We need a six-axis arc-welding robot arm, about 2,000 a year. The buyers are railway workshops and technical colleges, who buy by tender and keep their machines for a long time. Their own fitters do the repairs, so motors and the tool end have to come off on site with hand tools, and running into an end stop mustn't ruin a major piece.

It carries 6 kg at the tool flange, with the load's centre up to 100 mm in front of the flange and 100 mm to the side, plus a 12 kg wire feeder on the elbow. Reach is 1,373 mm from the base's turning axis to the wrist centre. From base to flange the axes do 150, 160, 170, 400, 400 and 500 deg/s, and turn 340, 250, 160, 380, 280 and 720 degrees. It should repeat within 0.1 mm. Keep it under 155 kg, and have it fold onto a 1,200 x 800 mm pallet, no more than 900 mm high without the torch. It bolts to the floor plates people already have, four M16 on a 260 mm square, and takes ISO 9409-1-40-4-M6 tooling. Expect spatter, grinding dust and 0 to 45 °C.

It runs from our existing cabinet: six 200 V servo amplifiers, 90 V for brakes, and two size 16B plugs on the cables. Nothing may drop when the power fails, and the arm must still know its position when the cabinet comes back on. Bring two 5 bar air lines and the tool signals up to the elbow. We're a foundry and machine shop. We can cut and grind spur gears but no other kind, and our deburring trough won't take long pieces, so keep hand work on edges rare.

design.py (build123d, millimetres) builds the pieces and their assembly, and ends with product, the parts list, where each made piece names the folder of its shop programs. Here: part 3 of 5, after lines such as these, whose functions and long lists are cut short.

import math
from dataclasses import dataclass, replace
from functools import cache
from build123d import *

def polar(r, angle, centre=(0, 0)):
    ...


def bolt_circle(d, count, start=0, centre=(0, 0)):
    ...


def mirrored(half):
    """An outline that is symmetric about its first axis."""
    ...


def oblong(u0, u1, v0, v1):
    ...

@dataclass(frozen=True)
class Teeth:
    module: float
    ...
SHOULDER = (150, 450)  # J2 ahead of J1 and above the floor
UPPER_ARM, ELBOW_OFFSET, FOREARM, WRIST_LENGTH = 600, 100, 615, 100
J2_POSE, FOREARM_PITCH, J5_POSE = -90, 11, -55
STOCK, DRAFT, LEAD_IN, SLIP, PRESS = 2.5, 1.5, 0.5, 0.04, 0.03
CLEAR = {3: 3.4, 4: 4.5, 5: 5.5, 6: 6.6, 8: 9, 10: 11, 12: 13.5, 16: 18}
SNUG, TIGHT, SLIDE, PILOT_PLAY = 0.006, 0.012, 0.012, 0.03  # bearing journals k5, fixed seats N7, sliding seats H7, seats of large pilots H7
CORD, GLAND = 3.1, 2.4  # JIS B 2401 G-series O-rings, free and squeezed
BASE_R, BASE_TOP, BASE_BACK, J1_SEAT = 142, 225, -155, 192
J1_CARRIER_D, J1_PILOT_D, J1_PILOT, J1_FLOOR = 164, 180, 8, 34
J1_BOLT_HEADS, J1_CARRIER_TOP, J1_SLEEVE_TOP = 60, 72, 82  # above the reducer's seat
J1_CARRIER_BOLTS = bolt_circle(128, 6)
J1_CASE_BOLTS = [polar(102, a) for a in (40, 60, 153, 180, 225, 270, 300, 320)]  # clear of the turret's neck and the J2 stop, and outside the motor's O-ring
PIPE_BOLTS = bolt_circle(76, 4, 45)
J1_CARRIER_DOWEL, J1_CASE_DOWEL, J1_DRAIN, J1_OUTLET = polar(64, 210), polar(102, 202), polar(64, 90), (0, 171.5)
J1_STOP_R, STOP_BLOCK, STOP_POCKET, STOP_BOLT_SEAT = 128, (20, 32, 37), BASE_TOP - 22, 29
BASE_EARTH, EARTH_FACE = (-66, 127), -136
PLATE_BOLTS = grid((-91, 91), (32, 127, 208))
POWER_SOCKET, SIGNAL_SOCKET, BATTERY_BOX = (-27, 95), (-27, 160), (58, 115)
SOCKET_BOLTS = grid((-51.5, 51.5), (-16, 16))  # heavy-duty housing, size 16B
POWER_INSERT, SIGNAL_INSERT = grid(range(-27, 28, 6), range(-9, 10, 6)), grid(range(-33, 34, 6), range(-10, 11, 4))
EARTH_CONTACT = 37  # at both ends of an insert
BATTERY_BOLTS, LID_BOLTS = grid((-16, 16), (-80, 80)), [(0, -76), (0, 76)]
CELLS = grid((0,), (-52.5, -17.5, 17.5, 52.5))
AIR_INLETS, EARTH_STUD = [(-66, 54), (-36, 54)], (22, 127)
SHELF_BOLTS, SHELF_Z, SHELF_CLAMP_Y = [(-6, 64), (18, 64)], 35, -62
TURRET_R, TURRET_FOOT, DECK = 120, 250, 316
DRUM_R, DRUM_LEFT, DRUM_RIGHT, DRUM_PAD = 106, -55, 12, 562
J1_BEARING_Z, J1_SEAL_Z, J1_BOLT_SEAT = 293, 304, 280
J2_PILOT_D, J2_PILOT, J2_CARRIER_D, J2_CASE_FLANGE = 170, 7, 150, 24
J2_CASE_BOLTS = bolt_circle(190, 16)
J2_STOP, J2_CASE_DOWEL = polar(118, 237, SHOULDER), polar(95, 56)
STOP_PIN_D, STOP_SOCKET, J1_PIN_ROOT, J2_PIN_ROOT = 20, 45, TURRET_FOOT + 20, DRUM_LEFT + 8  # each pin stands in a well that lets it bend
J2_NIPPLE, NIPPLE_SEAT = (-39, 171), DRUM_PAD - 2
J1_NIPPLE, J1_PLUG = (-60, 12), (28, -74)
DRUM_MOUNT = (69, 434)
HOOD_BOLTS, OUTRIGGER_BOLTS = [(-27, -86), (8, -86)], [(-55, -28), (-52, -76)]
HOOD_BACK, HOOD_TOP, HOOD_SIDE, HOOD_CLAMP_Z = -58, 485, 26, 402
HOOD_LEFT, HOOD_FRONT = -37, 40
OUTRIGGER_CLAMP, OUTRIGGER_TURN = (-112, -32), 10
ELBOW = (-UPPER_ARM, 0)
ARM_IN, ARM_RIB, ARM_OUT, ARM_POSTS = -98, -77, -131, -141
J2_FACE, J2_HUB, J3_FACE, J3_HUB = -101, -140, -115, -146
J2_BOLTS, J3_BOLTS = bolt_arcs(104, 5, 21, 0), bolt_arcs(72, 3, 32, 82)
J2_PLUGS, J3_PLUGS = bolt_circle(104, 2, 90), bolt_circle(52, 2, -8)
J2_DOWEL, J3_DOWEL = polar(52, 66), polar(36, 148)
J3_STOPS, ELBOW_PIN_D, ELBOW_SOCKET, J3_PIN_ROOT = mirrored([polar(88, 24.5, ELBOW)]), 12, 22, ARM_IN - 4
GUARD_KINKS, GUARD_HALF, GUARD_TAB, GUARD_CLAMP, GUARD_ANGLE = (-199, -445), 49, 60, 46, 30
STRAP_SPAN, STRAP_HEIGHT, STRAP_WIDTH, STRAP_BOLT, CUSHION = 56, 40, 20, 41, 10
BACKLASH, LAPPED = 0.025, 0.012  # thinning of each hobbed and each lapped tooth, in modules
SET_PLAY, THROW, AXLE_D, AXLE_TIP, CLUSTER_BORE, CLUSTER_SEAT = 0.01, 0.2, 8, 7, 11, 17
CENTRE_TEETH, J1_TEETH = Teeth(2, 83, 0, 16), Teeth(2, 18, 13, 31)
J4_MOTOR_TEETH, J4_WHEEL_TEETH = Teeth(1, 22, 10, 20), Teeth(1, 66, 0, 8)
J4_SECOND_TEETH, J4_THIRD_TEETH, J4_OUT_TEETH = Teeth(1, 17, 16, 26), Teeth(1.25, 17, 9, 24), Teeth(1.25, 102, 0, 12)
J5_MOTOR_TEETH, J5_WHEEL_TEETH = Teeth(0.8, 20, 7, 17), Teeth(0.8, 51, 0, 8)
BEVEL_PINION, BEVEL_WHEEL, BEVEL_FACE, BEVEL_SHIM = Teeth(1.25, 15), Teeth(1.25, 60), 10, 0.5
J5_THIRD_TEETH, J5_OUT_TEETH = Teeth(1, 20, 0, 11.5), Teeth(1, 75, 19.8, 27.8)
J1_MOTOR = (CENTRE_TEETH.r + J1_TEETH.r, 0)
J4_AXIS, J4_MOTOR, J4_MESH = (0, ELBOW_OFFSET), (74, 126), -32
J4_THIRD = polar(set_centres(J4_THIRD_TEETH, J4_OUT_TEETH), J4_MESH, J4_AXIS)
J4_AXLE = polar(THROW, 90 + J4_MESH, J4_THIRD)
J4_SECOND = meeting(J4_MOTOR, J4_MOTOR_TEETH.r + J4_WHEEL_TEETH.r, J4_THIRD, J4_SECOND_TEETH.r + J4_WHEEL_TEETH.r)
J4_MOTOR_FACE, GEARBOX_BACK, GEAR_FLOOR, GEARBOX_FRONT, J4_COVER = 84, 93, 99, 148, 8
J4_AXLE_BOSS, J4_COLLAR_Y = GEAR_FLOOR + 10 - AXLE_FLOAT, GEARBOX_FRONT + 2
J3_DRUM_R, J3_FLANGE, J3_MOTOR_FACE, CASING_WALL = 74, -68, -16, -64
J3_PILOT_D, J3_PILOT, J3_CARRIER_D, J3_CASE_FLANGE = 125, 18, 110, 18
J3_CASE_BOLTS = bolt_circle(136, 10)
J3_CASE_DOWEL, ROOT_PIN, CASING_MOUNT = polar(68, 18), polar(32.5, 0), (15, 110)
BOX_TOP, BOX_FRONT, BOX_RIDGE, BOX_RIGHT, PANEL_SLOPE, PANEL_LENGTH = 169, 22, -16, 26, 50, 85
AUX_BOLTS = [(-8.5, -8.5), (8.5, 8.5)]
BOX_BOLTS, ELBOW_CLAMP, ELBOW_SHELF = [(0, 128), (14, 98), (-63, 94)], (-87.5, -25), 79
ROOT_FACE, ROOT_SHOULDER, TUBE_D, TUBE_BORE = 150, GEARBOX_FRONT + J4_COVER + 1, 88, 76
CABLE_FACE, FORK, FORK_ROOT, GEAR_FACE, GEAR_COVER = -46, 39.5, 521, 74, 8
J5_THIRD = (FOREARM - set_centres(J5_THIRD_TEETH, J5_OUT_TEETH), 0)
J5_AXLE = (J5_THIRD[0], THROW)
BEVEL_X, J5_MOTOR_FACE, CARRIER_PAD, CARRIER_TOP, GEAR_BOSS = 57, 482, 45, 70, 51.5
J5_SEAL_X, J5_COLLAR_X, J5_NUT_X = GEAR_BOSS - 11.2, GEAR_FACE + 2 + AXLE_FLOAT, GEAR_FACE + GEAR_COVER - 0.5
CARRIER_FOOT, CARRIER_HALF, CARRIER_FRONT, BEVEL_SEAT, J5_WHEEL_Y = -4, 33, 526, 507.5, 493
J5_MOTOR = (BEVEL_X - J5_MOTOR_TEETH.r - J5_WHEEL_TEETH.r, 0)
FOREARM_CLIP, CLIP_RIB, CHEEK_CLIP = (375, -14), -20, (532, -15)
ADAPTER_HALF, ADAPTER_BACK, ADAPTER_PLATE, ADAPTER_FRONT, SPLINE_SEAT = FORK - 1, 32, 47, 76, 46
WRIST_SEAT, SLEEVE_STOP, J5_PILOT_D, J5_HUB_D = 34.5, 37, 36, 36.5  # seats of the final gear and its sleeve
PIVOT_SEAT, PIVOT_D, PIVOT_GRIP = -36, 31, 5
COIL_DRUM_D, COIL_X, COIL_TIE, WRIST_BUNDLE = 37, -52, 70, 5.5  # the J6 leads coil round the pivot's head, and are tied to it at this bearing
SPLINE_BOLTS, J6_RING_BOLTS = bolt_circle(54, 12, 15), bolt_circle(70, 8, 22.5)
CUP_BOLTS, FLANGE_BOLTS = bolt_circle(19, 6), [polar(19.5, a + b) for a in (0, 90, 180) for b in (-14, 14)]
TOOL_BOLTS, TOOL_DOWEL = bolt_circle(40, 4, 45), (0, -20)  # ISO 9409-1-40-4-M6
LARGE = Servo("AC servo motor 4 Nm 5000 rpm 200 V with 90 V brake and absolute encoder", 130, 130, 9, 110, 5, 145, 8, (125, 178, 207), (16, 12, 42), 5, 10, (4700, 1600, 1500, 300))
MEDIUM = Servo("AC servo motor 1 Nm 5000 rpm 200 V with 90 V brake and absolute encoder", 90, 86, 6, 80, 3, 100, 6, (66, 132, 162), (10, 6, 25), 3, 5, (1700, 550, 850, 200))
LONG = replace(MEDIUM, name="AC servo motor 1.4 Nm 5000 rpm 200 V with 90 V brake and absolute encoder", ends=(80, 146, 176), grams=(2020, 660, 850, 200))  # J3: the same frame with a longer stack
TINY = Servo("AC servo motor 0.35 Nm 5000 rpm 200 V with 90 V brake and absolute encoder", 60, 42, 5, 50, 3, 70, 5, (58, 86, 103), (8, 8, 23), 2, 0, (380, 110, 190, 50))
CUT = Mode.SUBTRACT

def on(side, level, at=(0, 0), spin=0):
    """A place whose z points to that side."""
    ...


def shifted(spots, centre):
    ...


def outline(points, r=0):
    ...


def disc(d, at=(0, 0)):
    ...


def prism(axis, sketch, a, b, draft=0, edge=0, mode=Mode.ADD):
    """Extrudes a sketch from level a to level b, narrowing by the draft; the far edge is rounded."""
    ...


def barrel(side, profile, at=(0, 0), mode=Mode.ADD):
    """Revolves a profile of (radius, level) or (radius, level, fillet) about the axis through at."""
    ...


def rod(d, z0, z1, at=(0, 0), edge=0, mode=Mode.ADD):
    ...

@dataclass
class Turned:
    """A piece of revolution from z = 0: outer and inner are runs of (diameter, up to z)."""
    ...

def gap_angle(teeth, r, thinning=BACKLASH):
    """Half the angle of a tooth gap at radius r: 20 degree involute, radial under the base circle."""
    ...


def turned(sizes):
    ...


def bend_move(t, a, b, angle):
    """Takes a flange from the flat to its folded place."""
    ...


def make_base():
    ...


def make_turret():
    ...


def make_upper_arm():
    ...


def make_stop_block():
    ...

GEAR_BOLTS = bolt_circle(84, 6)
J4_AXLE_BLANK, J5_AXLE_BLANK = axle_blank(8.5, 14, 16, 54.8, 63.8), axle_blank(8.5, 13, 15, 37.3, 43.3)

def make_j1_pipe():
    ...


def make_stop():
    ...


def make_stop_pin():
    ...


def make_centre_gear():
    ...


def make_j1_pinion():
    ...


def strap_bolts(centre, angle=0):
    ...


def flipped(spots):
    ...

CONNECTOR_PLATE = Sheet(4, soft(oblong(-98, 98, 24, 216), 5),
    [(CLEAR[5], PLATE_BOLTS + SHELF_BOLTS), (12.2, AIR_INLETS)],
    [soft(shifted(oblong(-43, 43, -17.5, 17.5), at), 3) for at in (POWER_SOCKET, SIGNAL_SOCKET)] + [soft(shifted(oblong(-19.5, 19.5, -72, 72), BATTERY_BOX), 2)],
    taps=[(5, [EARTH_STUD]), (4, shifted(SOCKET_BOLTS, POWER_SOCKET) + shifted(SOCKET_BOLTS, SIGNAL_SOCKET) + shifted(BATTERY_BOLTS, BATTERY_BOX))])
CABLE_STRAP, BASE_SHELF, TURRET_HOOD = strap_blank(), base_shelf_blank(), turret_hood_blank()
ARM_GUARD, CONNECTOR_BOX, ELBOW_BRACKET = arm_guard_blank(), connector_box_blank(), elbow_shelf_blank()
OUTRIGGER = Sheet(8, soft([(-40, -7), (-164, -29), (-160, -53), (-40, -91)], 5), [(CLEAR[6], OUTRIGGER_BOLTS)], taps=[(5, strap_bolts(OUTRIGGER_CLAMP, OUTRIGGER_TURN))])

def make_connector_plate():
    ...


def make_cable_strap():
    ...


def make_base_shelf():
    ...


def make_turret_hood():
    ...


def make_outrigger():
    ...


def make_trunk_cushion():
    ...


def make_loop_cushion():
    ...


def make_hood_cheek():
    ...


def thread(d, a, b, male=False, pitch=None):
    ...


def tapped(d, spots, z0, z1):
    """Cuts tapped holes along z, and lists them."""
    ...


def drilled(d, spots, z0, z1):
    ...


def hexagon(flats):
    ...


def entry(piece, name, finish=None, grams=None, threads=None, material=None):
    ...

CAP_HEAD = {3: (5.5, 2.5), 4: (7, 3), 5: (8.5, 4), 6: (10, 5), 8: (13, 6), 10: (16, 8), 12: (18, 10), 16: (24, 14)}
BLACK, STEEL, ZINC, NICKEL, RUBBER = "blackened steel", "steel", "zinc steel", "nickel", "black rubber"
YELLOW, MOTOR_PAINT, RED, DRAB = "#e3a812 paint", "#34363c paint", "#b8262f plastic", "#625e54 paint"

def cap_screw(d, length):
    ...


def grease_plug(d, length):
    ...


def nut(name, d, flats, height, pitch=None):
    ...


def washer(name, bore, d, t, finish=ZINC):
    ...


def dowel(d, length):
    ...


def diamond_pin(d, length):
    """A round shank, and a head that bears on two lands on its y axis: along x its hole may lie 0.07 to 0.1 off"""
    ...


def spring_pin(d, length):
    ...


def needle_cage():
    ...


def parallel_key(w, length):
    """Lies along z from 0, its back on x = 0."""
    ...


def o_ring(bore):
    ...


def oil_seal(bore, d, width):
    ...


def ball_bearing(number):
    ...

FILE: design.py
@cache
def j1_reducer():
    """From the carrier's foot: carrier, case and input sleeve."""
    name = "hollow cycloidal reducer 32.54:1, 490 Nm, 1225 Nm peak, with main bearings, flanges to order"
    r, pilot, seat = J1_CARRIER_D / 2, J1_PILOT_D / 2, TURRET_FOOT - J1_SEAT
    with BuildPart() as carrier:
        barrel("+Z", [(28.5, 0), (r, 0), (r, 26), (r + 4, 30), (r + 4, 42), (r, 46), (r, J1_CARRIER_TOP), (37, J1_CARRIER_TOP), (37, 40), (28.5, 40)])
        for gland in ((28, 32.85), (49.2, 53.3), (74.2, 78.3)):
            barrel("+Z", oblong(*gland, 0, GLAND), mode=CUT)
        drilled(13, J1_CARRIER_BOLTS, 0, J1_CARRIER_TOP)
        drilled(19, J1_CARRIER_BOLTS, J1_BOLT_HEADS, J1_CARRIER_TOP)
        drilled(8, [J1_DRAIN], 0, J1_CARRIER_TOP)  # the grease passes through to the outlet in the base
        drilled(8 + SLIDE, [J1_CARRIER_DOWEL], 0, 10)
        pipe_holes = tapped(4, PIPE_BOLTS, 0, 9)
    with BuildPart() as case:
        g = r + 0.05
        barrel("+Z", [(g, 6), (pilot, 6), (pilot, 36), (111, 36, 1), (111, seat), (pilot, seat), (pilot, seat + J1_PILOT), (g, seat + J1_PILOT), (g, 46), (g + 4, 42), (g + 4, 30), (g, 26)])
        drilled(8 + SLIDE, [J1_CASE_DOWEL], seat - 10, seat)
        case_holes = tapped(10, J1_CASE_BOLTS, 36, seat)
    with BuildPart() as sleeve:
        barrel("+Z", [(29, 40.05), (36.95, 40.05), (36.95, J1_CARRIER_TOP + 1), (48, J1_CARRIER_TOP + 1), (48, J1_SLEEVE_TOP), (32, J1_SLEEVE_TOP), (32, J1_SLEEVE_TOP + 3), (29, J1_SLEEVE_TOP + 3)])
        sleeve_holes = tapped(5, GEAR_BOLTS, J1_CARRIER_TOP + 1, J1_SLEEVE_TOP)
    return entry(carrier, name, BLACK, 8300, pipe_holes), entry(case, name, BLACK, 5600, case_holes), entry(sleeve, name, STEEL, 700, sleeve_holes)


def input_gear(motor, d):
    """The reducer's keyed input gear, from the motor shaft's shoulder."""
    bore, z0, z1 = motor.shaft
    with BuildPart() as gear:
        add(turned(Turned([(d, z1 - z0 + 1)], [(bore, z1 - z0 + 1)], key=motor.key)))
    return gear


def solid_reducer(name, motor, d, pilot, flange, body, carrier_d, face, nose, seal, case_bolts, arm_bolts, ports, case_dowel, arm_dowel, grams):
    """From the case's seat, z toward the upper arm: carrier, case and input gear."""
    r, g, hub = carrier_d / 2, carrier_d / 2 + 0.05, 2 * motor.shaft[0]
    with BuildPart() as carrier:
        barrel("+Z", [(0, 0), (hub / 2 + 0.05, 0), (hub / 2 + 0.05, nose[1]), (nose[0] / 2, nose[1]), (nose[0] / 2, body[0] + 1), (r, body[0] + 1), (r, -4), (r + 3, -1), (r + 3, 9), (r, 12), (r, face), (0, face)])
        barrel("+Z", oblong(seal / 2 - 0.5, seal / 2 + 3.6, face - GLAND, face), mode=CUT)
        drilled(10, flipped(ports), nose[1], face)  # the grease passes through to the plugs in the arm
        drilled(8 + SLIDE, flipped([arm_dowel]), face - 10, face)
        holes = tapped(*arm_bolts, face - 20, face)
    with BuildPart() as case:
        barrel("+Z", [(g, body[0]), (pilot / 2, body[0]), (pilot / 2, 0), (d / 2, 0), (d / 2, flange, 1), (pilot / 2, flange), (pilot / 2, body[1], 1), (g, body[1]), (g, 12), (g + 3, 9), (g + 3, -1), (g, -4)])
        drilled(CLEAR[case_bolts[0]], case_bolts[1], 0, flange)
        drilled(case_dowel[0] + SLIDE, flipped(case_dowel[1:]), 0, 10)
    return entry(carrier, name, BLACK, grams[0], holes), entry(case, name, BLACK, grams[1]), entry(input_gear(motor, hub), name, STEEL, grams[2])

@cache
def j2_reducer():
    return solid_reducer("cycloidal reducer 153:1, 490 Nm, 1225 Nm peak, with main bearings, flanges to order", LARGE, 208, J2_PILOT_D, J2_CASE_FLANGE, (-J2_PILOT, 39), J2_CARRIER_D, DRUM_LEFT - J2_FACE, (142, -37), 134.4,
                         (8, J2_CASE_BOLTS), (10, flipped(J2_BOLTS)), J2_PLUGS, (8, J2_CASE_DOWEL), J2_DOWEL, (7800, 3900, 140))


@cache
def j3_reducer():
    return solid_reducer("cycloidal reducer 161:1, 167 Nm, 412 Nm peak, with main bearings, flanges to order", MEDIUM, 146, J3_PILOT_D, J3_CASE_FLANGE, (-J3_PILOT, 27), J3_CARRIER_D, J3_FLANGE - J3_FACE, (78, -36), 99.4,
                         (6, J3_CASE_BOLTS), (10, flipped(J3_BOLTS)), J3_PLUGS, (5, J3_CASE_DOWEL), J3_DOWEL, (3200, 1460, 40))


@cache
def j6_reducer():
    """From the circular spline's seat: circular spline, flexspline and wave generator."""
    name = "strain wave reducer set size 17, 50:1, 16 Nm"
    with BuildPart() as spline:
        barrel("+Z", oblong(21.6, 30, 0, 7.5))
        drilled(CLEAR[3], SPLINE_BOLTS, 0, 7.5)
    with BuildPart() as cup:
        barrel("+Z", [(20.7, 0.5), (21.5, 0.5), (21.5, 29.3, 1.5), (14 - SLIP / 2, 29.3), (14 - SLIP / 2, 32), (4, 32), (4, 28.5), (20.7, 28.5, 0.8)])
        drilled(CLEAR[5], CUP_BOLTS, 28, 32)
    with BuildPart() as generator:
        add(turned(Turned([(20, 6.5), (41.2, 14.5), (20, 16)], [(TINY.shaft[0], 16)], key=TINY.key)))
    return entry(spline, name, STEEL, 100), entry(cup, name, STEEL, 55), entry(generator, name, STEEL, 125)


def octagon(size, corner, r=2):
    h = size / 2
    return outline(mirrored([(-h, h - corner), (corner - h, h), (h - corner, h), (h, h - corner)]), r)


def motor_sockets(motor):
    """Places of the power and the pulse coder socket, z out of the mouth."""
    if motor.stud:
        return [on("+Y", motor.body / 2 + 3, (0, z)) for z in (40 - motor.ends[0] if motor is LARGE else 22 - motor.ends[1], -motor.ends[1] - 14)]
    return [on("-Z", -28, (x, motor.body / 2 + 5.5)) for x in (-7, 7)]


def tie_bridges(motor):
    """Tops of the bridges to which the leads are tied, on the stator and on its terminal box"""
    if motor is LARGE:
        return [on("+Y", motor.body / 2 + 6, (-24, 15 - motor.ends[0]))]
    return [on("-X", -24, (motor.body / 2 + y, 19 - motor.ends[0])) for y in (18, 6)]


def bridges(motor):
    with BuildPart() as bridge:
        prism("Z", outline(oblong(-2.5, 2.5, -6, 6), 1), -9, 0)
        prism("X", outline(oblong(-3.5, 3.5, -4.5, -1.5)), -3, 3, mode=CUT)
    add([place * bridge.part for place in tie_bridges(motor)])


POWER_THREAD, CODER_THREAD = 17, 12  # neither plug fits the other's socket


def round_socket(place, d):
    """An M17 or M12 receptacle."""
    half = d / 2 + 4
    with BuildPart() as socket:
        prism("Z", outline(oblong(-half, half, -half, half), 3), -8, 0)
        rod(d, 0, 6)
    add(place * socket.part)
    return [thread(d, place.position, (place * Pos(0, 0, 6)).position, True, 1)]


@cache
def servo(motor):
    """Stator, rotor, brake and pulse coder."""
    m, (stator_end, brake_end, coder_end), (d, shoulder, end) = motor, motor.ends, motor.shaft
    core, journal, power, signal = 0.5 * m.body, d + 4, *motor_sockets(motor)
    section = octagon(m.body, m.body * (0.29 if m is LARGE else 0.16))
    flutes = lambda z0, z1: drilled(CAP_HEAD[m.bolt][0] + 4, m.bolts(), z0, z1)
    threads = {"stator": None, "brake": None, "coder": None}
    with BuildPart() as stator:
        prism("Z", section, -m.flange, -stator_end)
        flutes(-m.flange, -stator_end)
        prism("Z", octagon(m.size, m.size * 0.035, 1), 0, -m.flange)
        drilled(CLEAR[m.bolt], m.bolts(), 0, -m.flange)
        rod(m.pilot, 0, m.spigot)
        if m is LARGE:
            threads["stator"] = round_socket(power, POWER_THREAD)
        if m in (MEDIUM, LONG):
            prism("Y", outline(oblong(-18, 18, -stator_end, 28 - stator_end), 3), m.body / 2 - 1, m.body / 2 + 23, edge=2)  # terminal box
        if m in (LARGE, LONG):
            bridges(m)
        if not m.stud:
            prism("Z", outline(oblong(-14, 14, m.body / 2 - 2, m.body / 2 + 10.5), 1), -12, -28)
            for place, half in ((power, 5.2), (signal, 5.8)):
                prism("Z", outline(shifted(oblong(-half, half, -3.7, 3.7), tuple(place.position))), -28, -21.5, mode=CUT)
        rod(journal + 0.1, m.spigot, -stator_end, mode=CUT)
        rod(core + 1, -14, 6 - stator_end, mode=CUT)
    with BuildPart() as rotor:
        rod(journal, shoulder, -brake_end - 6)
        rod(core, -14.05, 6.05 - stator_end)
        rod(core, -stator_end - 8, -stator_end - 12)  # brake disc
        rod(core, -brake_end - 4, -brake_end - 6)  # code disc
        rod(d, shoulder, end)
        prism("X", outline(oblong(-m.key / 2, m.key / 2, shoulder + 2, end - 2), m.key / 2), 0, d / 2 + 0.4 * m.key)
        if m.stud:
            rod(m.stud, end, end + m.stud / 2 + 6)
        nose = [thread(m.stud, (0, 0, end), (0, 0, end + m.stud / 2 + 6), True)] if m.stud else tapped(3, [(0, 0)], end - 8, end) if m is TINY else None
    with BuildPart() as brake:
        prism("Z", section, -brake_end, -stator_end, edge=0.8)
        flutes(-stator_end, -brake_end)
        if m in (MEDIUM, LONG):
            threads["brake"] = round_socket(power, POWER_THREAD)
        if m is LONG:  # guard of the pulse coder's plug, which stands out behind the elbow
            foot = (m.body / 2, -brake_end)
            prism("X", outline(shifted([(-4, 8), (-4, 1), (4, 1), (4, -29), (42, -29), (42, 0), (12, 8)], foot), 2), 14, 16)
            prism("X", outline(shifted(oblong(18, 36, -24, -6), foot), 2), 14, 16, mode=CUT)
        rod(journal + 2, -stator_end, -brake_end, mode=CUT)
        rod(core + 2, -stator_end - 7.7, -stator_end - 12.3, mode=CUT)
    with BuildPart() as coder:
        prism("Z", section, -brake_end, -brake_end - 4)
        prism("Z", octagon(m.body - 1, m.body * 0.29, 6), -brake_end - 4, -coder_end, 3, 4)
        flutes(-brake_end, -coder_end)
        if m.stud:
            prism("Y", outline(oblong(-0.2 * m.body, 0.2 * m.body, -brake_end - 7, -coder_end - 5), 2), -m.body / 2, 7 - m.body / 2, mode=CUT)
            threads["coder"] = round_socket(signal, CODER_THREAD)
            for at in bolt_circle(0.92 * m.body, 4, 45):  # the cap's own screws, in their notches
                rod(10, -brake_end - 9, -coder_end, at, mode=CUT)
                rod(6, -brake_end - 9, -brake_end - 12.5, at, 0.5)
                prism("Z", Pos(*at) * hexagon(2.5), -brake_end - 10.5, -brake_end - 12.5, mode=CUT)
        rod(core + 4, -brake_end, -brake_end - 10, mode=CUT)
    return (entry(stator, m.name, MOTOR_PAINT, m.grams[0], threads["stator"]), entry(rotor, m.name, STEEL, m.grams[1], nose),
            entry(brake, m.name, MOTOR_PAINT, m.grams[2], threads["brake"]), entry(coder, m.name, RED, m.grams[3], threads["coder"]))


PLUG_OUTLETS, FITTING_DEPTH = {POWER_THREAD: (11, 0, 20), CODER_THREAD: (9, 0, 20)}, 21  # the wires leave their clamp at the floor of the conduit's fitting


def angled_plug(d, name, finish, grams):
    """Its back shell clamps the wires, and ends in a sealed fitting for the conduit."""
    (x, _, z), r = PLUG_OUTLETS[d], d / 2
    mouth = x + FITTING_DEPTH
    with BuildPart() as plug:
        barrel("+Z", [(r, 0.5), (r + 3, 0.5), (r + 3, 10), (r + 1.5, 10), (r + 1.5, z + r + 1.5, 6), (0, z + r + 1.5), (0, 6), (r, 6)])
        barrel("+X", [(0, 0), (r + 0.3, 0), (r + 0.3, x + 4), (r + 1.3, x + 4), (r + 1.3, mouth - 2), (6.5, mouth), (5.3, mouth), (5.3, x), (0, x)], (0, z))
    return entry(plug, f"{name}, with wire clamp and IP67 fitting for 7 mm conduit", finish, grams, [thread(d, (0, 0, 0.5), (0, 0, 6), pitch=1)])


@cache
def motor_plug():
    return angled_plug(POWER_THREAD, "M17 angled power plug, 7 pins, 630 V 14 A", "dark grey paint", 55)


@cache
def coder_plug():
    return angled_plug(CODER_THREAD, "M12 angled signal plug, 8 pins, A-coded, screened, 30 V 2 A", "black plastic", 30)


def base_socket(rating, insert):
    with BuildPart() as socket:
        prism("Z", outline(oblong(-56.5, 56.5, -21.5, 21.5), 4), 0, 5)
        prism("Z", outline(oblong(-46.5, 46.5, -21.5, 21.5), 4), 5, 28)
        prism("Z", outline(oblong(-40, 40, -16, 16), 2), 0, -10)
        prism("Z", outline(oblong(-43, 43, -18, 18), 2), 28, 12, mode=CUT)
        prism("Z", outline(oblong(-36, 36, -14, 14), 2), 12, 26)  # insert
        drilled(2.5, insert, 18, 26)
        for x in (-EARTH_CONTACT, EARTH_CONTACT):  # earth contacts, which stand ahead of the others
            prism("Z", outline(oblong(x - 1.5, x + 1.5, -5, 5)), 12, 28)
        for s in (-1, 1):  # locking levers
            prism("Y", disc(8, (s * 26, 16)), -25, 25)
            for y in (-24, 22.5):
                prism("Y", outline([(s * 20, 12), (s * 32, 11), (s * 64, 21), (s * 62, 30), (s * 22, 24)], 2), y, y + 1.5)
            prism("Y", disc(6, (s * 59, 25)), -23, 23)
        drilled(CLEAR[4], SOCKET_BOLTS, 0, 5)
    return entry(socket, f"heavy-duty bulkhead socket 16B, {len(insert)} pins, {rating}", "aluminium", 330)


@cache
def battery_box():
    name = "battery box for 4 D cells, 6 V, with contacts, resettable fuse and lid"
    with BuildPart() as box:
        prism("Z", outline(oblong(-23, 23, -86, 86), 4), 0, 5)
        prism("Z", outline(oblong(-19, 19, -71.5, 71.5), 2), -46, 18)
        prism("Z", outline(oblong(-6, 6, -82, 82), 4), 0, 18)
        drilled(34.6, CELLS, -43.5, 18)
        drilled(CLEAR[4], BATTERY_BOLTS, 0, 5)
        holes = tapped(4, LID_BOLTS, 6, 18)
    with BuildPart() as lid:
        prism("Z", outline(mirrored([(-20, 71), (-7, 83), (7, 83), (20, 71)]), 3), 0, 3, edge=1)
        drilled(CLEAR[4], LID_BOLTS, 0, 3)
    return entry(box, name, "black plastic", 130, holes, "ABS"), entry(lid, "battery box lid", "black plastic", 20, material="ABS")


@cache
def d_cell():
    with BuildPart() as cell:
        rod(33.2, 0, 60, edge=1)
        rod(9, 60, 61.5)
    return entry(cell, "alkaline cell D LR20 1.5 V", NICKEL, 140)


@cache
def air_union():
    with BuildPart() as union:
        prism("Z", hexagon(17), 0, 10)
        rod(15, 10, 17, edge=1)
        rod(12, 0, -14)
        rod(11.4, 17, 6, mode=CUT)  # Rc 1/4 port
        rod(4, 6, -14, mode=CUT)
    return entry(union, "bulkhead air union M12x1 for 6 mm hose", STEEL, 30, [thread(12, (0, 0, 0), (0, 0, -14), True, 1)], "brass C360")


@cache
def tool_socket():
    with BuildPart() as socket:
        barrel("+Z", [(0, -10), (12, -10), (12, 0), (16, 0), (16, 3), (14.5, 3), (14.5, 20, 1), (12, 20), (12, 14), (10.8, 14), (10.8, 17), (0, 17)])
        for z in (9, 12, 15):  # coupling ribs
            barrel("+Z", oblong(13.8, 15, z, z + 1.2), mode=CUT)
        drilled(1.8, bolt_circle(17, 9) + bolt_circle(7, 3), 10, 17)
        prism("Z", outline(oblong(-9.7, 9.7, -3.7, 3.7)), -10, -3.5, mode=CUT)
    return entry(socket, "round jam-nut receptacle, 12 pins, 24 V 5 A, with a Micro-Fit header at its back", DRAB, 50, [thread(24, (0, 0, 0), (0, 0, -10), True, 1)])


@cache
def aux_socket():
    with BuildPart() as socket:
        prism("Z", outline(oblong(-12, 12, -12, 12), 3), -3, -7)
        barrel("+Z", [(0, -10), (7, -10), (7, -3), (8, -3), (8, 6), (7.3, 6), (7.3, 7.5), (8, 7.5), (8, 14, 1), (6, 14), (6, 9), (5, 9), (5, 12), (0, 12)])
        drilled(1.4, bolt_circle(6, 4), 6, 12)
        prism("Z", outline(oblong(-3.3, 3.3, -3.5, 3.5)), -10, -3.5, mode=CUT)
        holes = tapped(3, AUX_BOLTS, -7, -3)
    return entry(socket, "round flanged receptacle, 4 pins, 24 V 5 A, with a Nano-Fit header at its back", DRAB, 20, holes)


def clip_eye(d):
    return d / 2 + 7, d / 2 + 1.6


@cache
def cable_clip(d):
    y, z = clip_eye(d)
    with BuildPart() as clip:
        prism("Z", outline(oblong(-5, 5, -5, y - 1), 1), 0, 1.6)
        prism("X", disc(2 * z - 0.4, (y, z)), -5, 5)
        prism("X", disc(d, (y, z)), -5, 5, mode=CUT)
        rod(CLEAR[4], 0, 1.6, mode=CUT)
    return entry(clip, f"P-clip {d} mm, M4, PA6", "white plastic", 2, material="PA6")


TIE_BRIDGE = (12, 6)  # from the mount's screw, and above its foot


@cache
def tie_mount():
    x, z = TIE_BRIDGE
    with BuildPart() as mount:
        prism("Z", outline(oblong(-5, x + 6, -4.5, 4.5), 1), 0, 1.6)
        prism("Z", outline(oblong(x - 6, x + 6, -3, 3), 1), 0, z)
        prism("Y", outline(oblong(x - 3.5, x + 3.5, 1.6, z - 1.6)), -5, 5, mode=CUT)
        rod(CLEAR[4], 0, 1.6, mode=CUT)
    return entry(mount, "screw-down cable tie mount, M4, PA6", "black plastic", 1, material="PA6")


@cache
def grease_nipple():
    with BuildPart() as nipple:
        prism("Z", hexagon(7), 0, 3)
        barrel("+Z", [(0.8, -6), (3, -6), (3, 3), (2.2, 5), (3.25, 7.5, 1.5), (2, 10), (0.8, 10)])
        rod(1.6, 0, 3, mode=CUT)
    return entry(nipple, "grease nipple DIN 71412 A M6", ZINC, 3, [thread(6, (0, 0, 0), (0, 0, -6), True)])


@cache
def torch_mount():
    """The welding torch's insulating flange and shock sensor, from the tool face."""
    with BuildPart() as flange:
        barrel("+Z", [(0, -3), (12.5, -3), (12.5, 0), (36, 0, 1), (36, 16), (30, 16), (30, 24), (0, 24)])
        drilled(CLEAR[6], TOOL_BOLTS, 0, 24)
        drilled(11, TOOL_BOLTS, 7, 24)
        rod(6 - SLIP, 0, -5, TOOL_DOWEL)
    with BuildPart() as sensor:
        barrel("+Z", [(0, 25), (30, 25), (30, 16), (37.5, 16), (37.5, 24), (36.5, 24), (36.5, 26), (37.5, 26), (37.5, 62), (35, 62), (35, 65), (37, 65), (37, 70), (36, 70), (36, 84, 6), (22, 86), (22, 104), (0, 104)])
        prism("X", outline([(-20, 100), (22, 100), (55, 130), (66, 166), (24, 168), (-20, 120)], 5), -15, 15, edge=2)  # torch holder
        prism("X", disc(24, (44, 146)), -15, 15, mode=CUT)
        barrel("-Y", [(0, 30), (9, 30), (9, 46), (6, 46), (6, 66, 3), (0, 66)], (0, 30))  # switch plug
        rod(10, 30, 58, (0, -57), 3)
        prism("X", outline(oblong(-12, 12, 36, 58), 1.5), -40, -34, mode=CUT)  # sunk panel
        with PolarLocations(37.5, 2, 212, 30, endpoint=True):  # seams of the switch cover
            with Locations((0, 0, 44)):
                Box(1.6, 1, 36, mode=CUT)
    coupling = lambda male: [thread(60, (0, 0, 16), (0, 0, 24), male, 1.5)]
    return entry(flange, "insulating torch flange ISO 9409-1-40-4-M6", "black plastic", 110, coupling(True), "phenolic laminate"), entry(sensor, "torch shock sensor with holder", DRAB, 950, coupling(False))


def bevel_teeth(teeth, mate, addendum, hub):
    """A straight bevel gear under its apex at the origin; hub is its outline from the heel round to the toe."""
    m, cone = teeth.module, math.atan2(teeth.count, mate.count)
    length, virtual = math.hypot(teeth.r, mate.r), Teeth(m, teeth.count / math.cos(cone))
    heel, up, toe = Vector(teeth.r, 0, -mate.r), Vector(math.cos(cone), 0, math.sin(cone)), 1 - BEVEL_FACE / length
    root, tip = (addendum - 2.25) * m, addendum * m
    rim = [(heel + up * (root - 0.5)) * toe, (heel + up * tip) * toe, heel + up * tip, heel + up * (root - 0.5)]
    barrel("+Z", [(p.X, p.Z) for p in rim] + hub)

    def gap(size):
        def at(height, hand):
            x, y = polar(virtual.r + height, hand * gap_angle(virtual, virtual.r + height, LAPPED))
            return (heel + up * (x - virtual.r) + Vector(0, y, 0)) * size
        heights = (root, 0, tip + 0.3 * m)
        flanks = [Edge.make_three_point_arc(*(at(h, hand) for h in heights)) for hand in (-1, 1)]
        return Wire(flanks + [Edge.make_line(at(h, -1), at(h, 1)) for h in heights[::2]])
    cutter = Solid.make_loft([gap(1.01), gap(toe - 0.01)], ruled=True)
    add([Rot(0, 0, 360 * k / teeth.count) * cutter for k in range(teeth.count)], mode=CUT)


@cache
def bevel_set():
    collar, seat = CARRIER_FRONT - J5_THIRD[0], J5_WHEEL_Y - J5_THIRD[0]
    clip = seat - BEVEL_SHIM
    with BuildPart() as pinion:
        bevel_teeth(BEVEL_PINION, BEVEL_WHEEL, 1.2, [(5.7, collar + 2.5), (5.7, collar), (4 + SNUG / 2, collar), (4 + SNUG / 2, clip - 2, 0.3), (0, clip - 2), (0, collar + 13.3)])
        prism("X", outline(oblong(-1, 1, seat, seat + 8), 1), 2.8, 5, mode=CUT)
        barrel("+Z", oblong(3, 5, clip - 0.75, clip), mode=CUT)  # groove of the retaining clip
    with BuildPart() as wheel:
        bore = CLUSTER_SEAT / 2
        bevel_teeth(BEVEL_WHEEL, BEVEL_PINION, 0.8, [(36, -15), (13, -15), (13, -16), (bore, -16), (bore, -7), (13, -7), (15, -10), (25, -10)])
        prism("Z", outline(oblong(0, bore + 1, -1, 1)), -17, 0, mode=CUT)
    return entry(pinion, "lapped bevel pinion shaft, module 1.25, 15 teeth, hardened", STEEL, 35), entry(wheel, "lapped bevel wheel, module 1.25, 60 teeth, hardened", STEEL, 185)


# ======== Frames of the links and of what they carry

WORLD = Location()
ARM = Pos(0, *SHOULDER) * Rot(-90 - J2_POSE, 0, 0)
CASING = Pos((ARM * Pos(0, *ELBOW)).position) * Rot(FOREARM_PITCH, 0, 0)
FORE = CASING * Pos(0, 0, ELBOW_OFFSET)
WRIST = FORE * Pos(0, FOREARM, 0) * Rot(J5_POSE, 0, 0)
OVER = Rot(180, 0, 0)


def up(place, z, at=(0, 0)):
    return place * Pos(*at[:2], z)


def each(place, z, spots):
    return [up(place, z, at) for at in spots]


def holes(frame, side, level, spots):
    return [frame * on(side, level, at) for at in spots]


def spot(place, *xyz):
    return [round(v, 4) for v in (place * Pos(*xyz) if xyz else place).position]


def way(place, *xyz):
    return [round(v, 7) for v in ((place * Pos(*(xyz or (0, 0, 1)))).position - place.position).normalized()]


def aimed(place, toward):
    """The place, turned about its z until its x points that way."""
    p = Plane(place).to_local_coords(place.position + Vector(toward))
    return place * Rot(0, 0, round(math.degrees(math.atan2(p.Y, p.X))))


def meshed(place, teeth, mate, mate_teeth, contact=None):
    """The place, turned so that a tooth stands in the mate's gap."""
    def bearing(of, target):
        p = Plane(of).to_local_coords((contact or target).position)
        return math.degrees(math.atan2(p.Y, p.X))
    return place * Rot(0, 0, bearing(place, mate) - (180 - bearing(mate, place) * mate_teeth.count) / teeth.count)


J1_UNIT = Pos(0, 0, J1_SEAT)
J1_GEAR = up(J1_UNIT, J1_SLEEVE_TOP)
J1_STATOR = on("-Z", DECK, J1_MOTOR)
J1_ROTOR = meshed(on("+Z", DECK, J1_MOTOR), J1_TEETH, J1_GEAR, CENTRE_TEETH) * OVER
J2_UNIT, J2_STATOR = on("-X", DRUM_LEFT, SHOULDER), on("-X", DRUM_RIGHT, SHOULDER)
J2_OUTPUT = ARM * on("-X", DRUM_LEFT)
J3_UNIT, J3_STATOR = CASING * on("-X", J3_FLANGE), CASING * on("-X", J3_MOTOR_FACE, spin=90)
J3_OUTPUT = ARM * on("-X", J3_FLANGE, ELBOW)
J4_GEAR, J4_RING = FORE * on("+Y", ROOT_FACE - 29), FORE * on("+Y", ROOT_FACE - 15)
J4_SHAFT_3 = meshed(CASING * on("+Y", J4_AXLE_BOSS + 1, J4_THIRD), J4_THIRD_TEETH, J4_GEAR, J4_OUT_TEETH)
J4_SHAFT_2 = meshed(CASING * on("+Y", GEAR_FLOOR - 5, J4_SECOND), J4_SECOND_TEETH, J4_SHAFT_3, J4_WHEEL_TEETH)
J4_STATOR = CASING * on("+Y", J4_MOTOR_FACE, J4_MOTOR)
J4_ROTOR = meshed(J4_STATOR, J4_MOTOR_TEETH, J4_SHAFT_2, J4_WHEEL_TEETH)
J4_LID = CASING * on("-Y", GEARBOX_FRONT + J4_COVER)
J4_ECCENTRIC = CASING * on("-Y", J4_COLLAR_Y + J4_AXLE_BLANK.outer[1][1], J4_AXLE, 270 + J4_MESH)
J5_ECCENTRIC = FORE * on("-X", J5_COLLAR_X + J5_AXLE_BLANK.outer[1][1], J5_AXLE, 90)
J5_GEAR = WRIST * on("+X", WRIST_SEAT)
J5_DRUM = WRIST * on("-X", PIVOT_SEAT + PIVOT_GRIP, spin=-COIL_TIE)
J5_SHAFT_3 = meshed(FORE * on("+X", GEAR_BOSS + 1, J5_THIRD), J5_THIRD_TEETH, J5_GEAR, J5_OUT_TEETH)
CROWN = up(J5_SHAFT_3, BEVEL_X - GEAR_BOSS - 1) * OVER
J5_SHAFT_2 = meshed(FORE * on("+Y", J5_THIRD[0], (BEVEL_X, 0)), BEVEL_PINION, CROWN, BEVEL_WHEEL, FORE * Pos(BEVEL_X + BEVEL_PINION.r, J5_THIRD[0] - BEVEL_WHEEL.r, 0))
J5_WHEEL_AT = up(J5_SHAFT_2, J5_WHEEL_Y - J5_THIRD[0])
J5_STATOR = FORE * on("+Y", J5_MOTOR_FACE, J5_MOTOR, 90)
J5_ROTOR = meshed(J5_STATOR, J5_MOTOR_TEETH, J5_WHEEL_AT, J5_WHEEL_TEETH)
J6_STATOR, J6_UNIT, J6_RING = (WRIST * on("+Y", y) for y in (ADAPTER_BACK, SPLINE_SEAT, ADAPTER_FRONT))
TOOL = WRIST * on("+Y", WRIST_LENGTH)

PLATE, HOOD, GUARD, BOX = on("-Y", BASE_BACK), on("-Y", HOOD_BACK), ARM * on("-X", ARM_POSTS), up(CASING, BOX_TOP)
PANEL = BOX * bend_move(CONNECTOR_BOX.t, *CONNECTOR_BOX.bends[0]) * Pos(0, CONNECTOR_BOX.bends[0][0][1], CONNECTOR_BOX.t)
BASE_CLAMP, HOOD_CLAMP = Pos(0, SHELF_CLAMP_Y, SHELF_Z + BASE_SHELF.t), on("-X", HOOD_SIDE, (0, HOOD_CLAMP_Z))
TURRET_CLAMP, CASING_CLAMP = on("+Z", DECK + OUTRIGGER.t, OUTRIGGER_CLAMP, OUTRIGGER_TURN), CASING * on("+Z", ELBOW_SHELF, ELBOW_CLAMP, 90)
ARM_CLAMPS = [GUARD * bend_move(ARM_GUARD.t, *bend) * Pos(bend[0][0] + s * GUARD_CLAMP, 0, 0) * OVER * Rot(0, 0, 90) for bend, s in zip(ARM_GUARD.bends, (1, -1))]
CLIPS = [FORE * on("-X", CLIP_RIB, FOREARM_CLIP, 180), FORE * on("-X", CABLE_FACE, CHEEK_CLIP)]
TIE_MOUNTS = {"turret": on("+X", DRUM_RIGHT, DRUM_MOUNT, -90), "casing": CASING * on("+X", CASING_WALL + 16, CASING_MOUNT)}
PLUG_TURNS = ((J1_STATOR, LARGE, ((-1, 0, 1), (-1, 0, -0.5))), (J2_STATOR, LARGE, ((-1, -0.8, 0), (-1, -0.3, 0))),
              (J3_STATOR, LONG, ((-1, 0, 0.8), (-1, 0, 1))), (J4_STATOR, MEDIUM, ((-1, 0, 0), (-1, 0.2, 0.04))))
PLUGS = [aimed(stator * socket, lead) for stator, motor, leads in PLUG_TURNS for socket, lead in zip(motor_sockets(motor), leads)]


# ======== Order of assembly
# Cap screws are class 12.9. All screws and nuts get threadlocker, which also seals the threads that end in a grease bath.
# The M10 screws of the three main joints are tightened to 73.5 N m, on hardened washers.
# A pilot or one round dowel centres each reducer, gearbox cover and the J6 cartridge; the pin that clocks it is a diamond pin
# The metal-to-metal faces (arm hubs, J4 cover, forearm root, gear cover and lid, axle collars, J5 final gear, wrist motors, J6 cartridge and bearing) get liquid sealant

SHAPE, PLACES, PIECES, BODIES, HOLDS, JOINS = {}, {}, {}, {}, {}, []
IRON, CAST_ALUMINIUM, ALUMINIUM = "cast iron", "aluminium A356", "aluminium 6061-T6"
GEAR_STEEL, BAR_STEEL, SHEET_STEEL, MILD_STEEL, TOUGH_STEEL = "case-hardening steel 16MnCr5", "steel C45", "steel DC01", "mild steel S235", "structural steel S355"


@cache
def made(make, material, finish):
    return make(), {"folder": make.__name__.removeprefix("make_"), "material": material, "finish": finish}


def fit(name, piece, body, places, **joins):
    """Adds copies of a piece to a body and names them; a join such as press="Shaft-1" holds each."""
    SHAPE[name], PIECES[name] = piece
    copies = []
    for place in places if isinstance(places, list) else [places]:
        PLACES.setdefault(name, []).append(place)
        copies.append(f"{name}-{len(PLACES[name])}")
    BODIES.setdefault(body, []).extend(copies)
    JOINS.extend([copy, other, how] for copy in copies for how, other in joins.items())
    return copies


def put(copies, travel, side=None):
    """A step; the copies come along their own z, from below if the travel is negative."""
    if not side:
        name, _, number = copies[0].rpartition("-")
        side = way(PLACES[name][int(number) - 1], 0, 0, travel)
    return {"put": copies, "from": side, "travel": abs(travel)}


def group(name, side, travel, *steps):
    return [{"group": name, "steps": list(steps)}, put(["@" + name], travel, side)]


def screws(d, length, body, places):
    return put(fit(f"Screw M{d}x{length}", cap_screw(d, length), body, places), length + 5)


def main_bolts(length, body, places):
    """M10 screws, each on a washer that spreads its load on the aluminium."""
    return [put(fit("Hardened washer M10", washer("hardened washer ISO 7092 10.5x18x1.6, 300 HV", 10.5, 18, 1.6, BLACK), body, places), 45),
            screws(10, length, body, [up(at, 1.6) for at in places]) | {"travel": length + 45}]


def plugs(d, length, body, places):
    return put(fit(f"Grease plug M{d}", grease_plug(d, length), body, places), length + 5)


def one_by_one(step):
    return [{**step, "put": [copy]} for copy in step["put"]]


def seal_ring(bore, body, place, travel=30):
    return put(fit(f"O ring {round(bore + 0.6)}", o_ring(bore), body, place), travel)


def dowels(d, length, body, places, host):
    return put(fit(f"Dowel {d}x{length}", dowel(d, length), body, places, press=host), 20)


def clocking_pin(d, length, body, place, centre, host):
    """A diamond pin, pressed in with its reliefs toward the pilot or dowel that centres the joint."""
    return put(fit(f"Diamond pin {d}x{length}", diamond_pin(d, length), body, aimed(place, centre.position - place.position), press=host), 20)


def dowel_pair(d, length, body, places, host):
    first, second = places
    return [dowels(d, length, body, first, host), clocking_pin(d, length, body, second, first, host)]


def pinned(d, length, body, place, host, travel):
    return put(fit(f"Spring pin {d}x{length}", spring_pin(d, length), body, place, press=host), travel)


def bearing(number, place, shaft, housing, travel=30, bonds=("press", "press")):
    """Shaft and housing are each (body, copy); a ring without a bond slides in its seat."""
    rings = zip(("inner", "outer"), ball_bearing(number), (shaft, housing), bonds)
    return put([fit(f"Bearing {number} {name} ring", ring, body, place, **({bond: host} if bond else {}))[0] for name, ring, (body, host), bond in rings], travel)


def motor(name, sizes, body, place, axis, turned_place=None):
    stator, rotor, brake, coder = servo(sizes)
    return put(fit(f"{name} stator", stator, body, place) + fit(f"{name} rotor", rotor, f"{axis} rotor", turned_place or place)
               + fit(f"{name} brake", brake, body, place) + fit(f"{name} pulse coder", coder, body, place), -50)


def shaft_nut(sizes, axis, rotor):
    """The nut presses its washer flat, and the gear against the shaft's shoulder."""
    body, z = f"{axis} rotor", sizes.shaft[2] + 1
    disc_sizes, nut_sizes = {10: (("conical spring washer DIN 6796 10.5x23x2.5", 10.5, 23, 2.5), ("ISO4035 M10", 10, 16, 5)),
                             5: (("conical spring washer NF E25-511 L 5.1x16x1.2", 5.1, 16, 1.2), ("ISO4032 M5", 5, 8, 4.7))}[sizes.stud]
    return [put(fit(f"Washer M{sizes.stud}", washer(*disc_sizes), body, up(rotor, z)), 20), put(fit(f"Nut M{sizes.stud}", nut(*nut_sizes), body, up(rotor, z + disc_sizes[-1])), 20)]


def keyed(name, piece, body, shaft, shaft_place, seat, place, travel):
    (_, half, z0, _), out = seat.box, way(shaft_place, 1, 0, 0)
    w = round(2 * half)
    return [put(fit(f"Key {w}x{w}x8", parallel_key(w, 8), body, up(shaft_place, z0, (seat.level, 0))), 10, out), put(fit(name, piece, body, place, press=shaft), travel)]


def thrust_washer(body, place, travel, name="Thrust washer", d=14):
    return put(fit(name, washer(f"bronze thrust washer 8x{d}x1, chosen in steps of 0.02", AXLE_D + 0.1, d, 1, "bronze"), body, place), travel)


def third_shaft(name, make, sizes, place, wheel, wheel_place):
    """A hollow pinion with its wheel and two needle cages."""
    return group(name, way(place), 70,
                 put(fit(name, made(make, GEAR_STEEL, STEEL), name, place), 10),
                 *keyed(*wheel, name, f"{name}-1", place, sizes.cuts[0], wheel_place, -25),
                 *(put(fit("Needle cage", needle_cage(), name, up(place, z)), travel) for z, travel in ((0.2, -15), (sizes.length - 10.2, 15))))


def axle_nut(body, face):
    """Draws the axle's collar against the wall once the mesh is set."""
    return [put(fit("Washer M6", washer("ISO7089 M6", 6.4, 12, 1.6), body, face), 15), put(fit("Nut M6", nut("ISO4035 M6", 6, 10, 3), body, up(face, 1.6)), 15)]


def toothed_washer(place):
    return put(fit("Toothed washer M5", washer("serrated lock washer DIN 6798 A 5.3", 5.3, 10, 0.6), "base", place), 12)


def clamp(hold, body, bracket, place, trunk=False, nuts=False):
    """One half of the lining is bonded to the bracket, the other into the strap, which is closed on the harness."""
    name, make = ("Trunk cushion", make_trunk_cushion) if trunk else ("Loop cushion", make_loop_cushion)
    feet = strap_bolts((0, 0))
    steps = [put(fit(name, made(make, "rubber NBR", RUBBER), body, place * Pos(0, s * CUSHION / 2, STRAP_HEIGHT / 2) * Rot(s * 90, 0, 0)), 10, way(place)) for s in (1, -1)]
    steps.append(put(fit("Cable strap", made(make_cable_strap, SHEET_STEEL, YELLOW), body, up(place, STRAP_HEIGHT)), 42))
    (lower,), (upper,), (strap,) = (step["put"] for step in steps)
    JOINS.extend([[lower, bracket, "glue"], [upper, strap, "glue"]])
    HOLDS[hold] = {"by": upper, "at": spot(place, 0, 0, STRAP_HEIGHT / 2), "along": way(place, 0, 1, 0), "after": strap}
    if nuts:
        return [*steps, screws(5, 12, body, each(place * OVER, ARM_GUARD.t, feet)), put(fit("Nut M5", nut("ISO4032 M5", 5, 8, 4.7), body, each(place, CABLE_STRAP.t, feet)), 12)]
    return [*steps, screws(5, 8, body, each(place, CABLE_STRAP.t, feet))]


def mounted_tie(body):
    return [put(fit("Tie mount", tie_mount(), body, TIE_MOUNTS[body]), 15), screws(4, 8, body, up(TIE_MOUNTS[body], 1.6))]


def motor_plugs(body, places):
    kinds = [("Motor plug", motor_plug()), ("Coder plug", coder_plug())] * 2
    return [put(fit(*kind, body, at), 6.5) for kind, at in zip(kinds, places)]


def air_unions(body, face, t, spots):
    return [put(fit("Air union", air_union(), body, each(face, 0, spots)), 20), put(fit("Union nut", nut("lock nut M12x1, 17 across", 12, 17, 4, 1), body, [at * OVER for at in each(face, -t, spots)]), 15)]

def base_steps():
    carrier, case, sleeve = j1_reducer()
    block = Pos(0, -J1_STOP_R - 1, STOP_POCKET)
    return [
        put(fit("Base", made(make_base, IRON, YELLOW), "base", WORLD), 10),
        clocking_pin(8, 20, "base", up(J1_UNIT, -12, J1_CARRIER_DOWEL), J1_UNIT, "Base-1"), plugs(10, 12, "base", on("+Y", BASE_R + 2.5, J1_OUTLET)),
        put(fit("Stop block", made(make_stop_block, BAR_STEEL, BLACK), "base", block), 30), screws(8, 40, "base", up(block, STOP_BOLT_SEAT)),
        seal_ring(149.4, "base", up(J1_UNIT, GLAND / 2)), seal_ring(99.4, "base", up(J1_UNIT, GLAND / 2)),
        *group("J1 reducer", way(WORLD), 80,
               put(fit("J1 reducer carrier", carrier, "base", J1_UNIT) + fit("J1 reducer case", case, "turret", J1_UNIT) + fit("J1 reducer input", sleeve, "J1 centre gear", J1_UNIT), 10),
               seal_ring(59.4, "base", up(J1_UNIT, GLAND / 2), -20),
               put(fit("J1 pipe", made(make_j1_pipe, BAR_STEEL, BLACK), "base", up(J1_UNIT, -4)), -130),
               screws(4, 10, "base", holes(WORLD, "-Z", J1_SEAT - 4, PIPE_BOLTS))),
        screws(12, 80, "base", each(J1_UNIT, J1_BOLT_HEADS, J1_CARRIER_BOLTS)),
        put(fit("Centre gear", made(make_centre_gear, GEAR_STEEL, STEEL), "J1 centre gear", J1_GEAR), 60),
        screws(5, 20, "J1 centre gear", each(J1_GEAR, 11, GEAR_BOLTS)),
        bearing("6813", Pos(0, 0, J1_BEARING_Z), ("J1 centre gear", "Centre gear-1"), ("turret", "Turret-1"), bonds=("press", "glue")),  # retaining compound
    ]


def plate_steps():
    """The trunk is drawn out through the base's window and made off on the plate, which stands behind the base; it slides back up the J1 pipe as the plate goes home."""
    box, lid = battery_box()
    face, stud, earth = up(PLATE, CONNECTOR_PLATE.t), up(PLATE, 0, EARTH_STUD) * OVER, on("-Y", EARTH_FACE, BASE_EARTH)
    cells = up(face, 0, BATTERY_BOX)
    return [
        toothed_washer(earth), put(fit("Earth stud", cap_screw(5, 12), "base", up(earth, 1.6)), 15),
        *group("connector plate", way(PLATE), 120,
               put(fit("Connector plate", made(make_connector_plate, MILD_STEEL, YELLOW), "base", PLATE), 10),
               put(fit("Battery box", box, "base", cells), 60), screws(4, 10, "base", each(cells, 5, BATTERY_BOLTS)),
               put(fit("Power socket", base_socket("500 V 16 A", POWER_INSERT), "base", up(face, 0, POWER_SOCKET))
                   + fit("Signal socket", base_socket("250 V 10 A", SIGNAL_INSERT), "base", up(face, 0, SIGNAL_SOCKET)), 20),
               screws(4, 10, "base", each(face, 5, shifted(SOCKET_BOLTS, POWER_SOCKET) + shifted(SOCKET_BOLTS, SIGNAL_SOCKET))),
               put(fit("D cell", d_cell(), "base", each(cells, -43.5, CELLS)), 70),
               put(fit("Battery lid", lid, "base", up(cells, 18)), 10), screws(4, 10, "base", each(cells, 21, LID_BOLTS)),
               put(fit("Earth stud", cap_screw(5, 12), "base", up(face, 0, EARTH_STUD)), 15), toothed_washer(stud), put(fit("Nut M5", nut("ISO4032 M5", 5, 8, 4.7), "base", up(stud, 1.6)), 12),
               *air_unions("base", face, CONNECTOR_PLATE.t, AIR_INLETS),
               put(fit("Base shelf", made(make_base_shelf, MILD_STEEL, ZINC), "base", Pos(0, 0, SHELF_Z)), 20, way(PLATE, 0, 0, -1)),
               screws(5, 10, "base", each(face, 0, SHELF_BOLTS)),
               *clamp("base", "base", "Base shelf-1", BASE_CLAMP, trunk=True)),
        screws(5, 12, "base", each(face, 0, PLATE_BOLTS)),
    ]


def turret_steps():
    carrier, case, gear = j2_reducer()
    pin = made(make_stop_pin, TOUGH_STEEL, BLACK)
    return [
        seal_ring(174.4, "turret", Pos(0, 0, TURRET_FOOT + J1_PILOT + GLAND / 2), 70),
        *group("turret", way(WORLD), 90,
               put(fit("Turret", made(make_turret, CAST_ALUMINIUM, YELLOW), "turret", WORLD), 10),
               put(fit("J1 oil seal", oil_seal(55, 72, 9), "turret", on("-Z", J1_SEAL_Z + 9), press="Turret-1"), 70),
               *mounted_tie("turret"),
               clocking_pin(8, 20, "turret", on("-Z", TURRET_FOOT + 12, J1_CASE_DOWEL), J1_UNIT, "Turret-1"),
               clocking_pin(8, 20, "turret", on("-X", DRUM_LEFT + 12, *shifted([J2_CASE_DOWEL], SHOULDER)), J2_UNIT, "Turret-1"),
               *(put(fit("Stop pin", pin, "turret", up(root, -STOP_SOCKET), press="Turret-1"), 70) for root in (on("-Z", J1_PIN_ROOT, (0, J1_STOP_R)), on("-X", J2_PIN_ROOT, J2_STOP)))),
        *main_bolts(50, "turret", holes(WORLD, "+Z", J1_BOLT_SEAT, J1_CASE_BOLTS)),
        seal_ring(104.4, "turret", up(J1_STATOR, LARGE.spigot + GLAND / 2), -20),
        *group("J1 motor", way(WORLD), 70,
               motor("Large motor", LARGE, "turret", J1_STATOR, "J1", J1_ROTOR),
               put(fit("J1 pinion", made(make_j1_pinion, GEAR_STEEL, STEEL), "J1 rotor", up(J1_ROTOR, LARGE.shaft[1])), 50), *shaft_nut(LARGE, "J1", J1_ROTOR)),
        screws(8, 20, "turret", each(J1_STATOR * OVER, LARGE.flange, LARGE.bolts())),
        *group("hood weldment", way(WORLD), 40,
               put(fit("Turret hood", made(make_turret_hood, MILD_STEEL, YELLOW), "turret", HOOD), 10),
               put(fit("Hood cheek", made(make_hood_cheek, MILD_STEEL, YELLOW), "turret", on("-X", HOOD_LEFT), weld="Turret hood-1"), 10)),  # TIG, along the outer corner
        screws(6, 16, "turret", holes(WORLD, "+Z", DECK + TURRET_HOOD.t, HOOD_BOLTS)),
        put(fit("Outrigger", made(make_outrigger, MILD_STEEL, YELLOW), "turret", Pos(0, 0, DECK)), 20), screws(6, 16, "turret", holes(WORLD, "+Z", DECK + OUTRIGGER.t, OUTRIGGER_BOLTS)),
        put(fit("Grease nipple", grease_nipple(), "turret", [on("+Z", DECK, J1_NIPPLE), on("+Z", NIPPLE_SEAT, J2_NIPPLE)]), 15), plugs(6, 8, "turret", on("+Z", DECK, J1_PLUG)),
        seal_ring(164.4, "turret", up(J2_UNIT, -J2_PILOT - GLAND / 2)),
        put(fit("J2 reducer case", case, "turret", J2_UNIT) + fit("J2 reducer carrier", carrier, "upper arm", J2_OUTPUT), 50),
        screws(8, 40, "turret", each(J2_UNIT, J2_CASE_FLANGE, J2_CASE_BOLTS)),
        seal_ring(104.4, "turret", up(J2_STATOR, LARGE.spigot + GLAND / 2), -20),
        *group("J2 motor", way(J2_STATOR, 0, 0, -1), 70,
               motor("Large motor", LARGE, "turret", J2_STATOR, "J2"),
               put(fit("J2 reducer input", gear, "J2 rotor", up(J2_STATOR, LARGE.shaft[1])), 50), *shaft_nut(LARGE, "J2", J2_STATOR)),
        screws(8, 20, "turret", each(J2_STATOR * OVER, LARGE.flange, LARGE.bolts())),
    ]


def trunk_steps():
    """The harness comes with its motor plugs on; its crimped contacts are led down the J1 pipe. The arm's branch hangs coiled until its links are there."""
    return [
        *motor_plugs("turret", PLUGS[:4]),
        *plate_steps(),
        *clamp("hood", "turret", "Turret hood-1", HOOD_CLAMP, trunk=True),
        *clamp("turret", "turret", "Outrigger-1", TURRET_CLAMP),
    ]


def upper_arm_steps():
    return [
        seal_ring(134.4, "upper arm", ARM * on("-X", J2_FACE + GLAND / 2)),  # grease keeps it in its groove
        *group("upper arm", way(J2_OUTPUT), 50,
               put(fit("Upper arm", made(make_upper_arm, CAST_ALUMINIUM, YELLOW), "upper arm", ARM), 10),
               clocking_pin(8, 20, "upper arm", ARM * on("+X", J2_FACE - 12, J2_DOWEL), J2_OUTPUT, "Upper arm-1"),
               clocking_pin(8, 20, "upper arm", ARM * on("+X", J3_FACE - 12, *shifted([J3_DOWEL], ELBOW)), J3_OUTPUT, "Upper arm-1"),
               put(fit("Stop", made(make_stop, TOUGH_STEEL, BLACK), "upper arm", holes(ARM, "+X", J3_PIN_ROOT - ELBOW_SOCKET, J3_STOPS), press="Upper arm-1"), 50)),
        *main_bolts(55, "upper arm", holes(ARM, "-X", J2_HUB, J2_BOLTS)),
        plugs(8, 12, "upper arm", holes(ARM, "-X", J2_HUB, J2_PLUGS) + holes(ARM, "-X", J3_HUB, shifted(J3_PLUGS, ELBOW))),
    ]
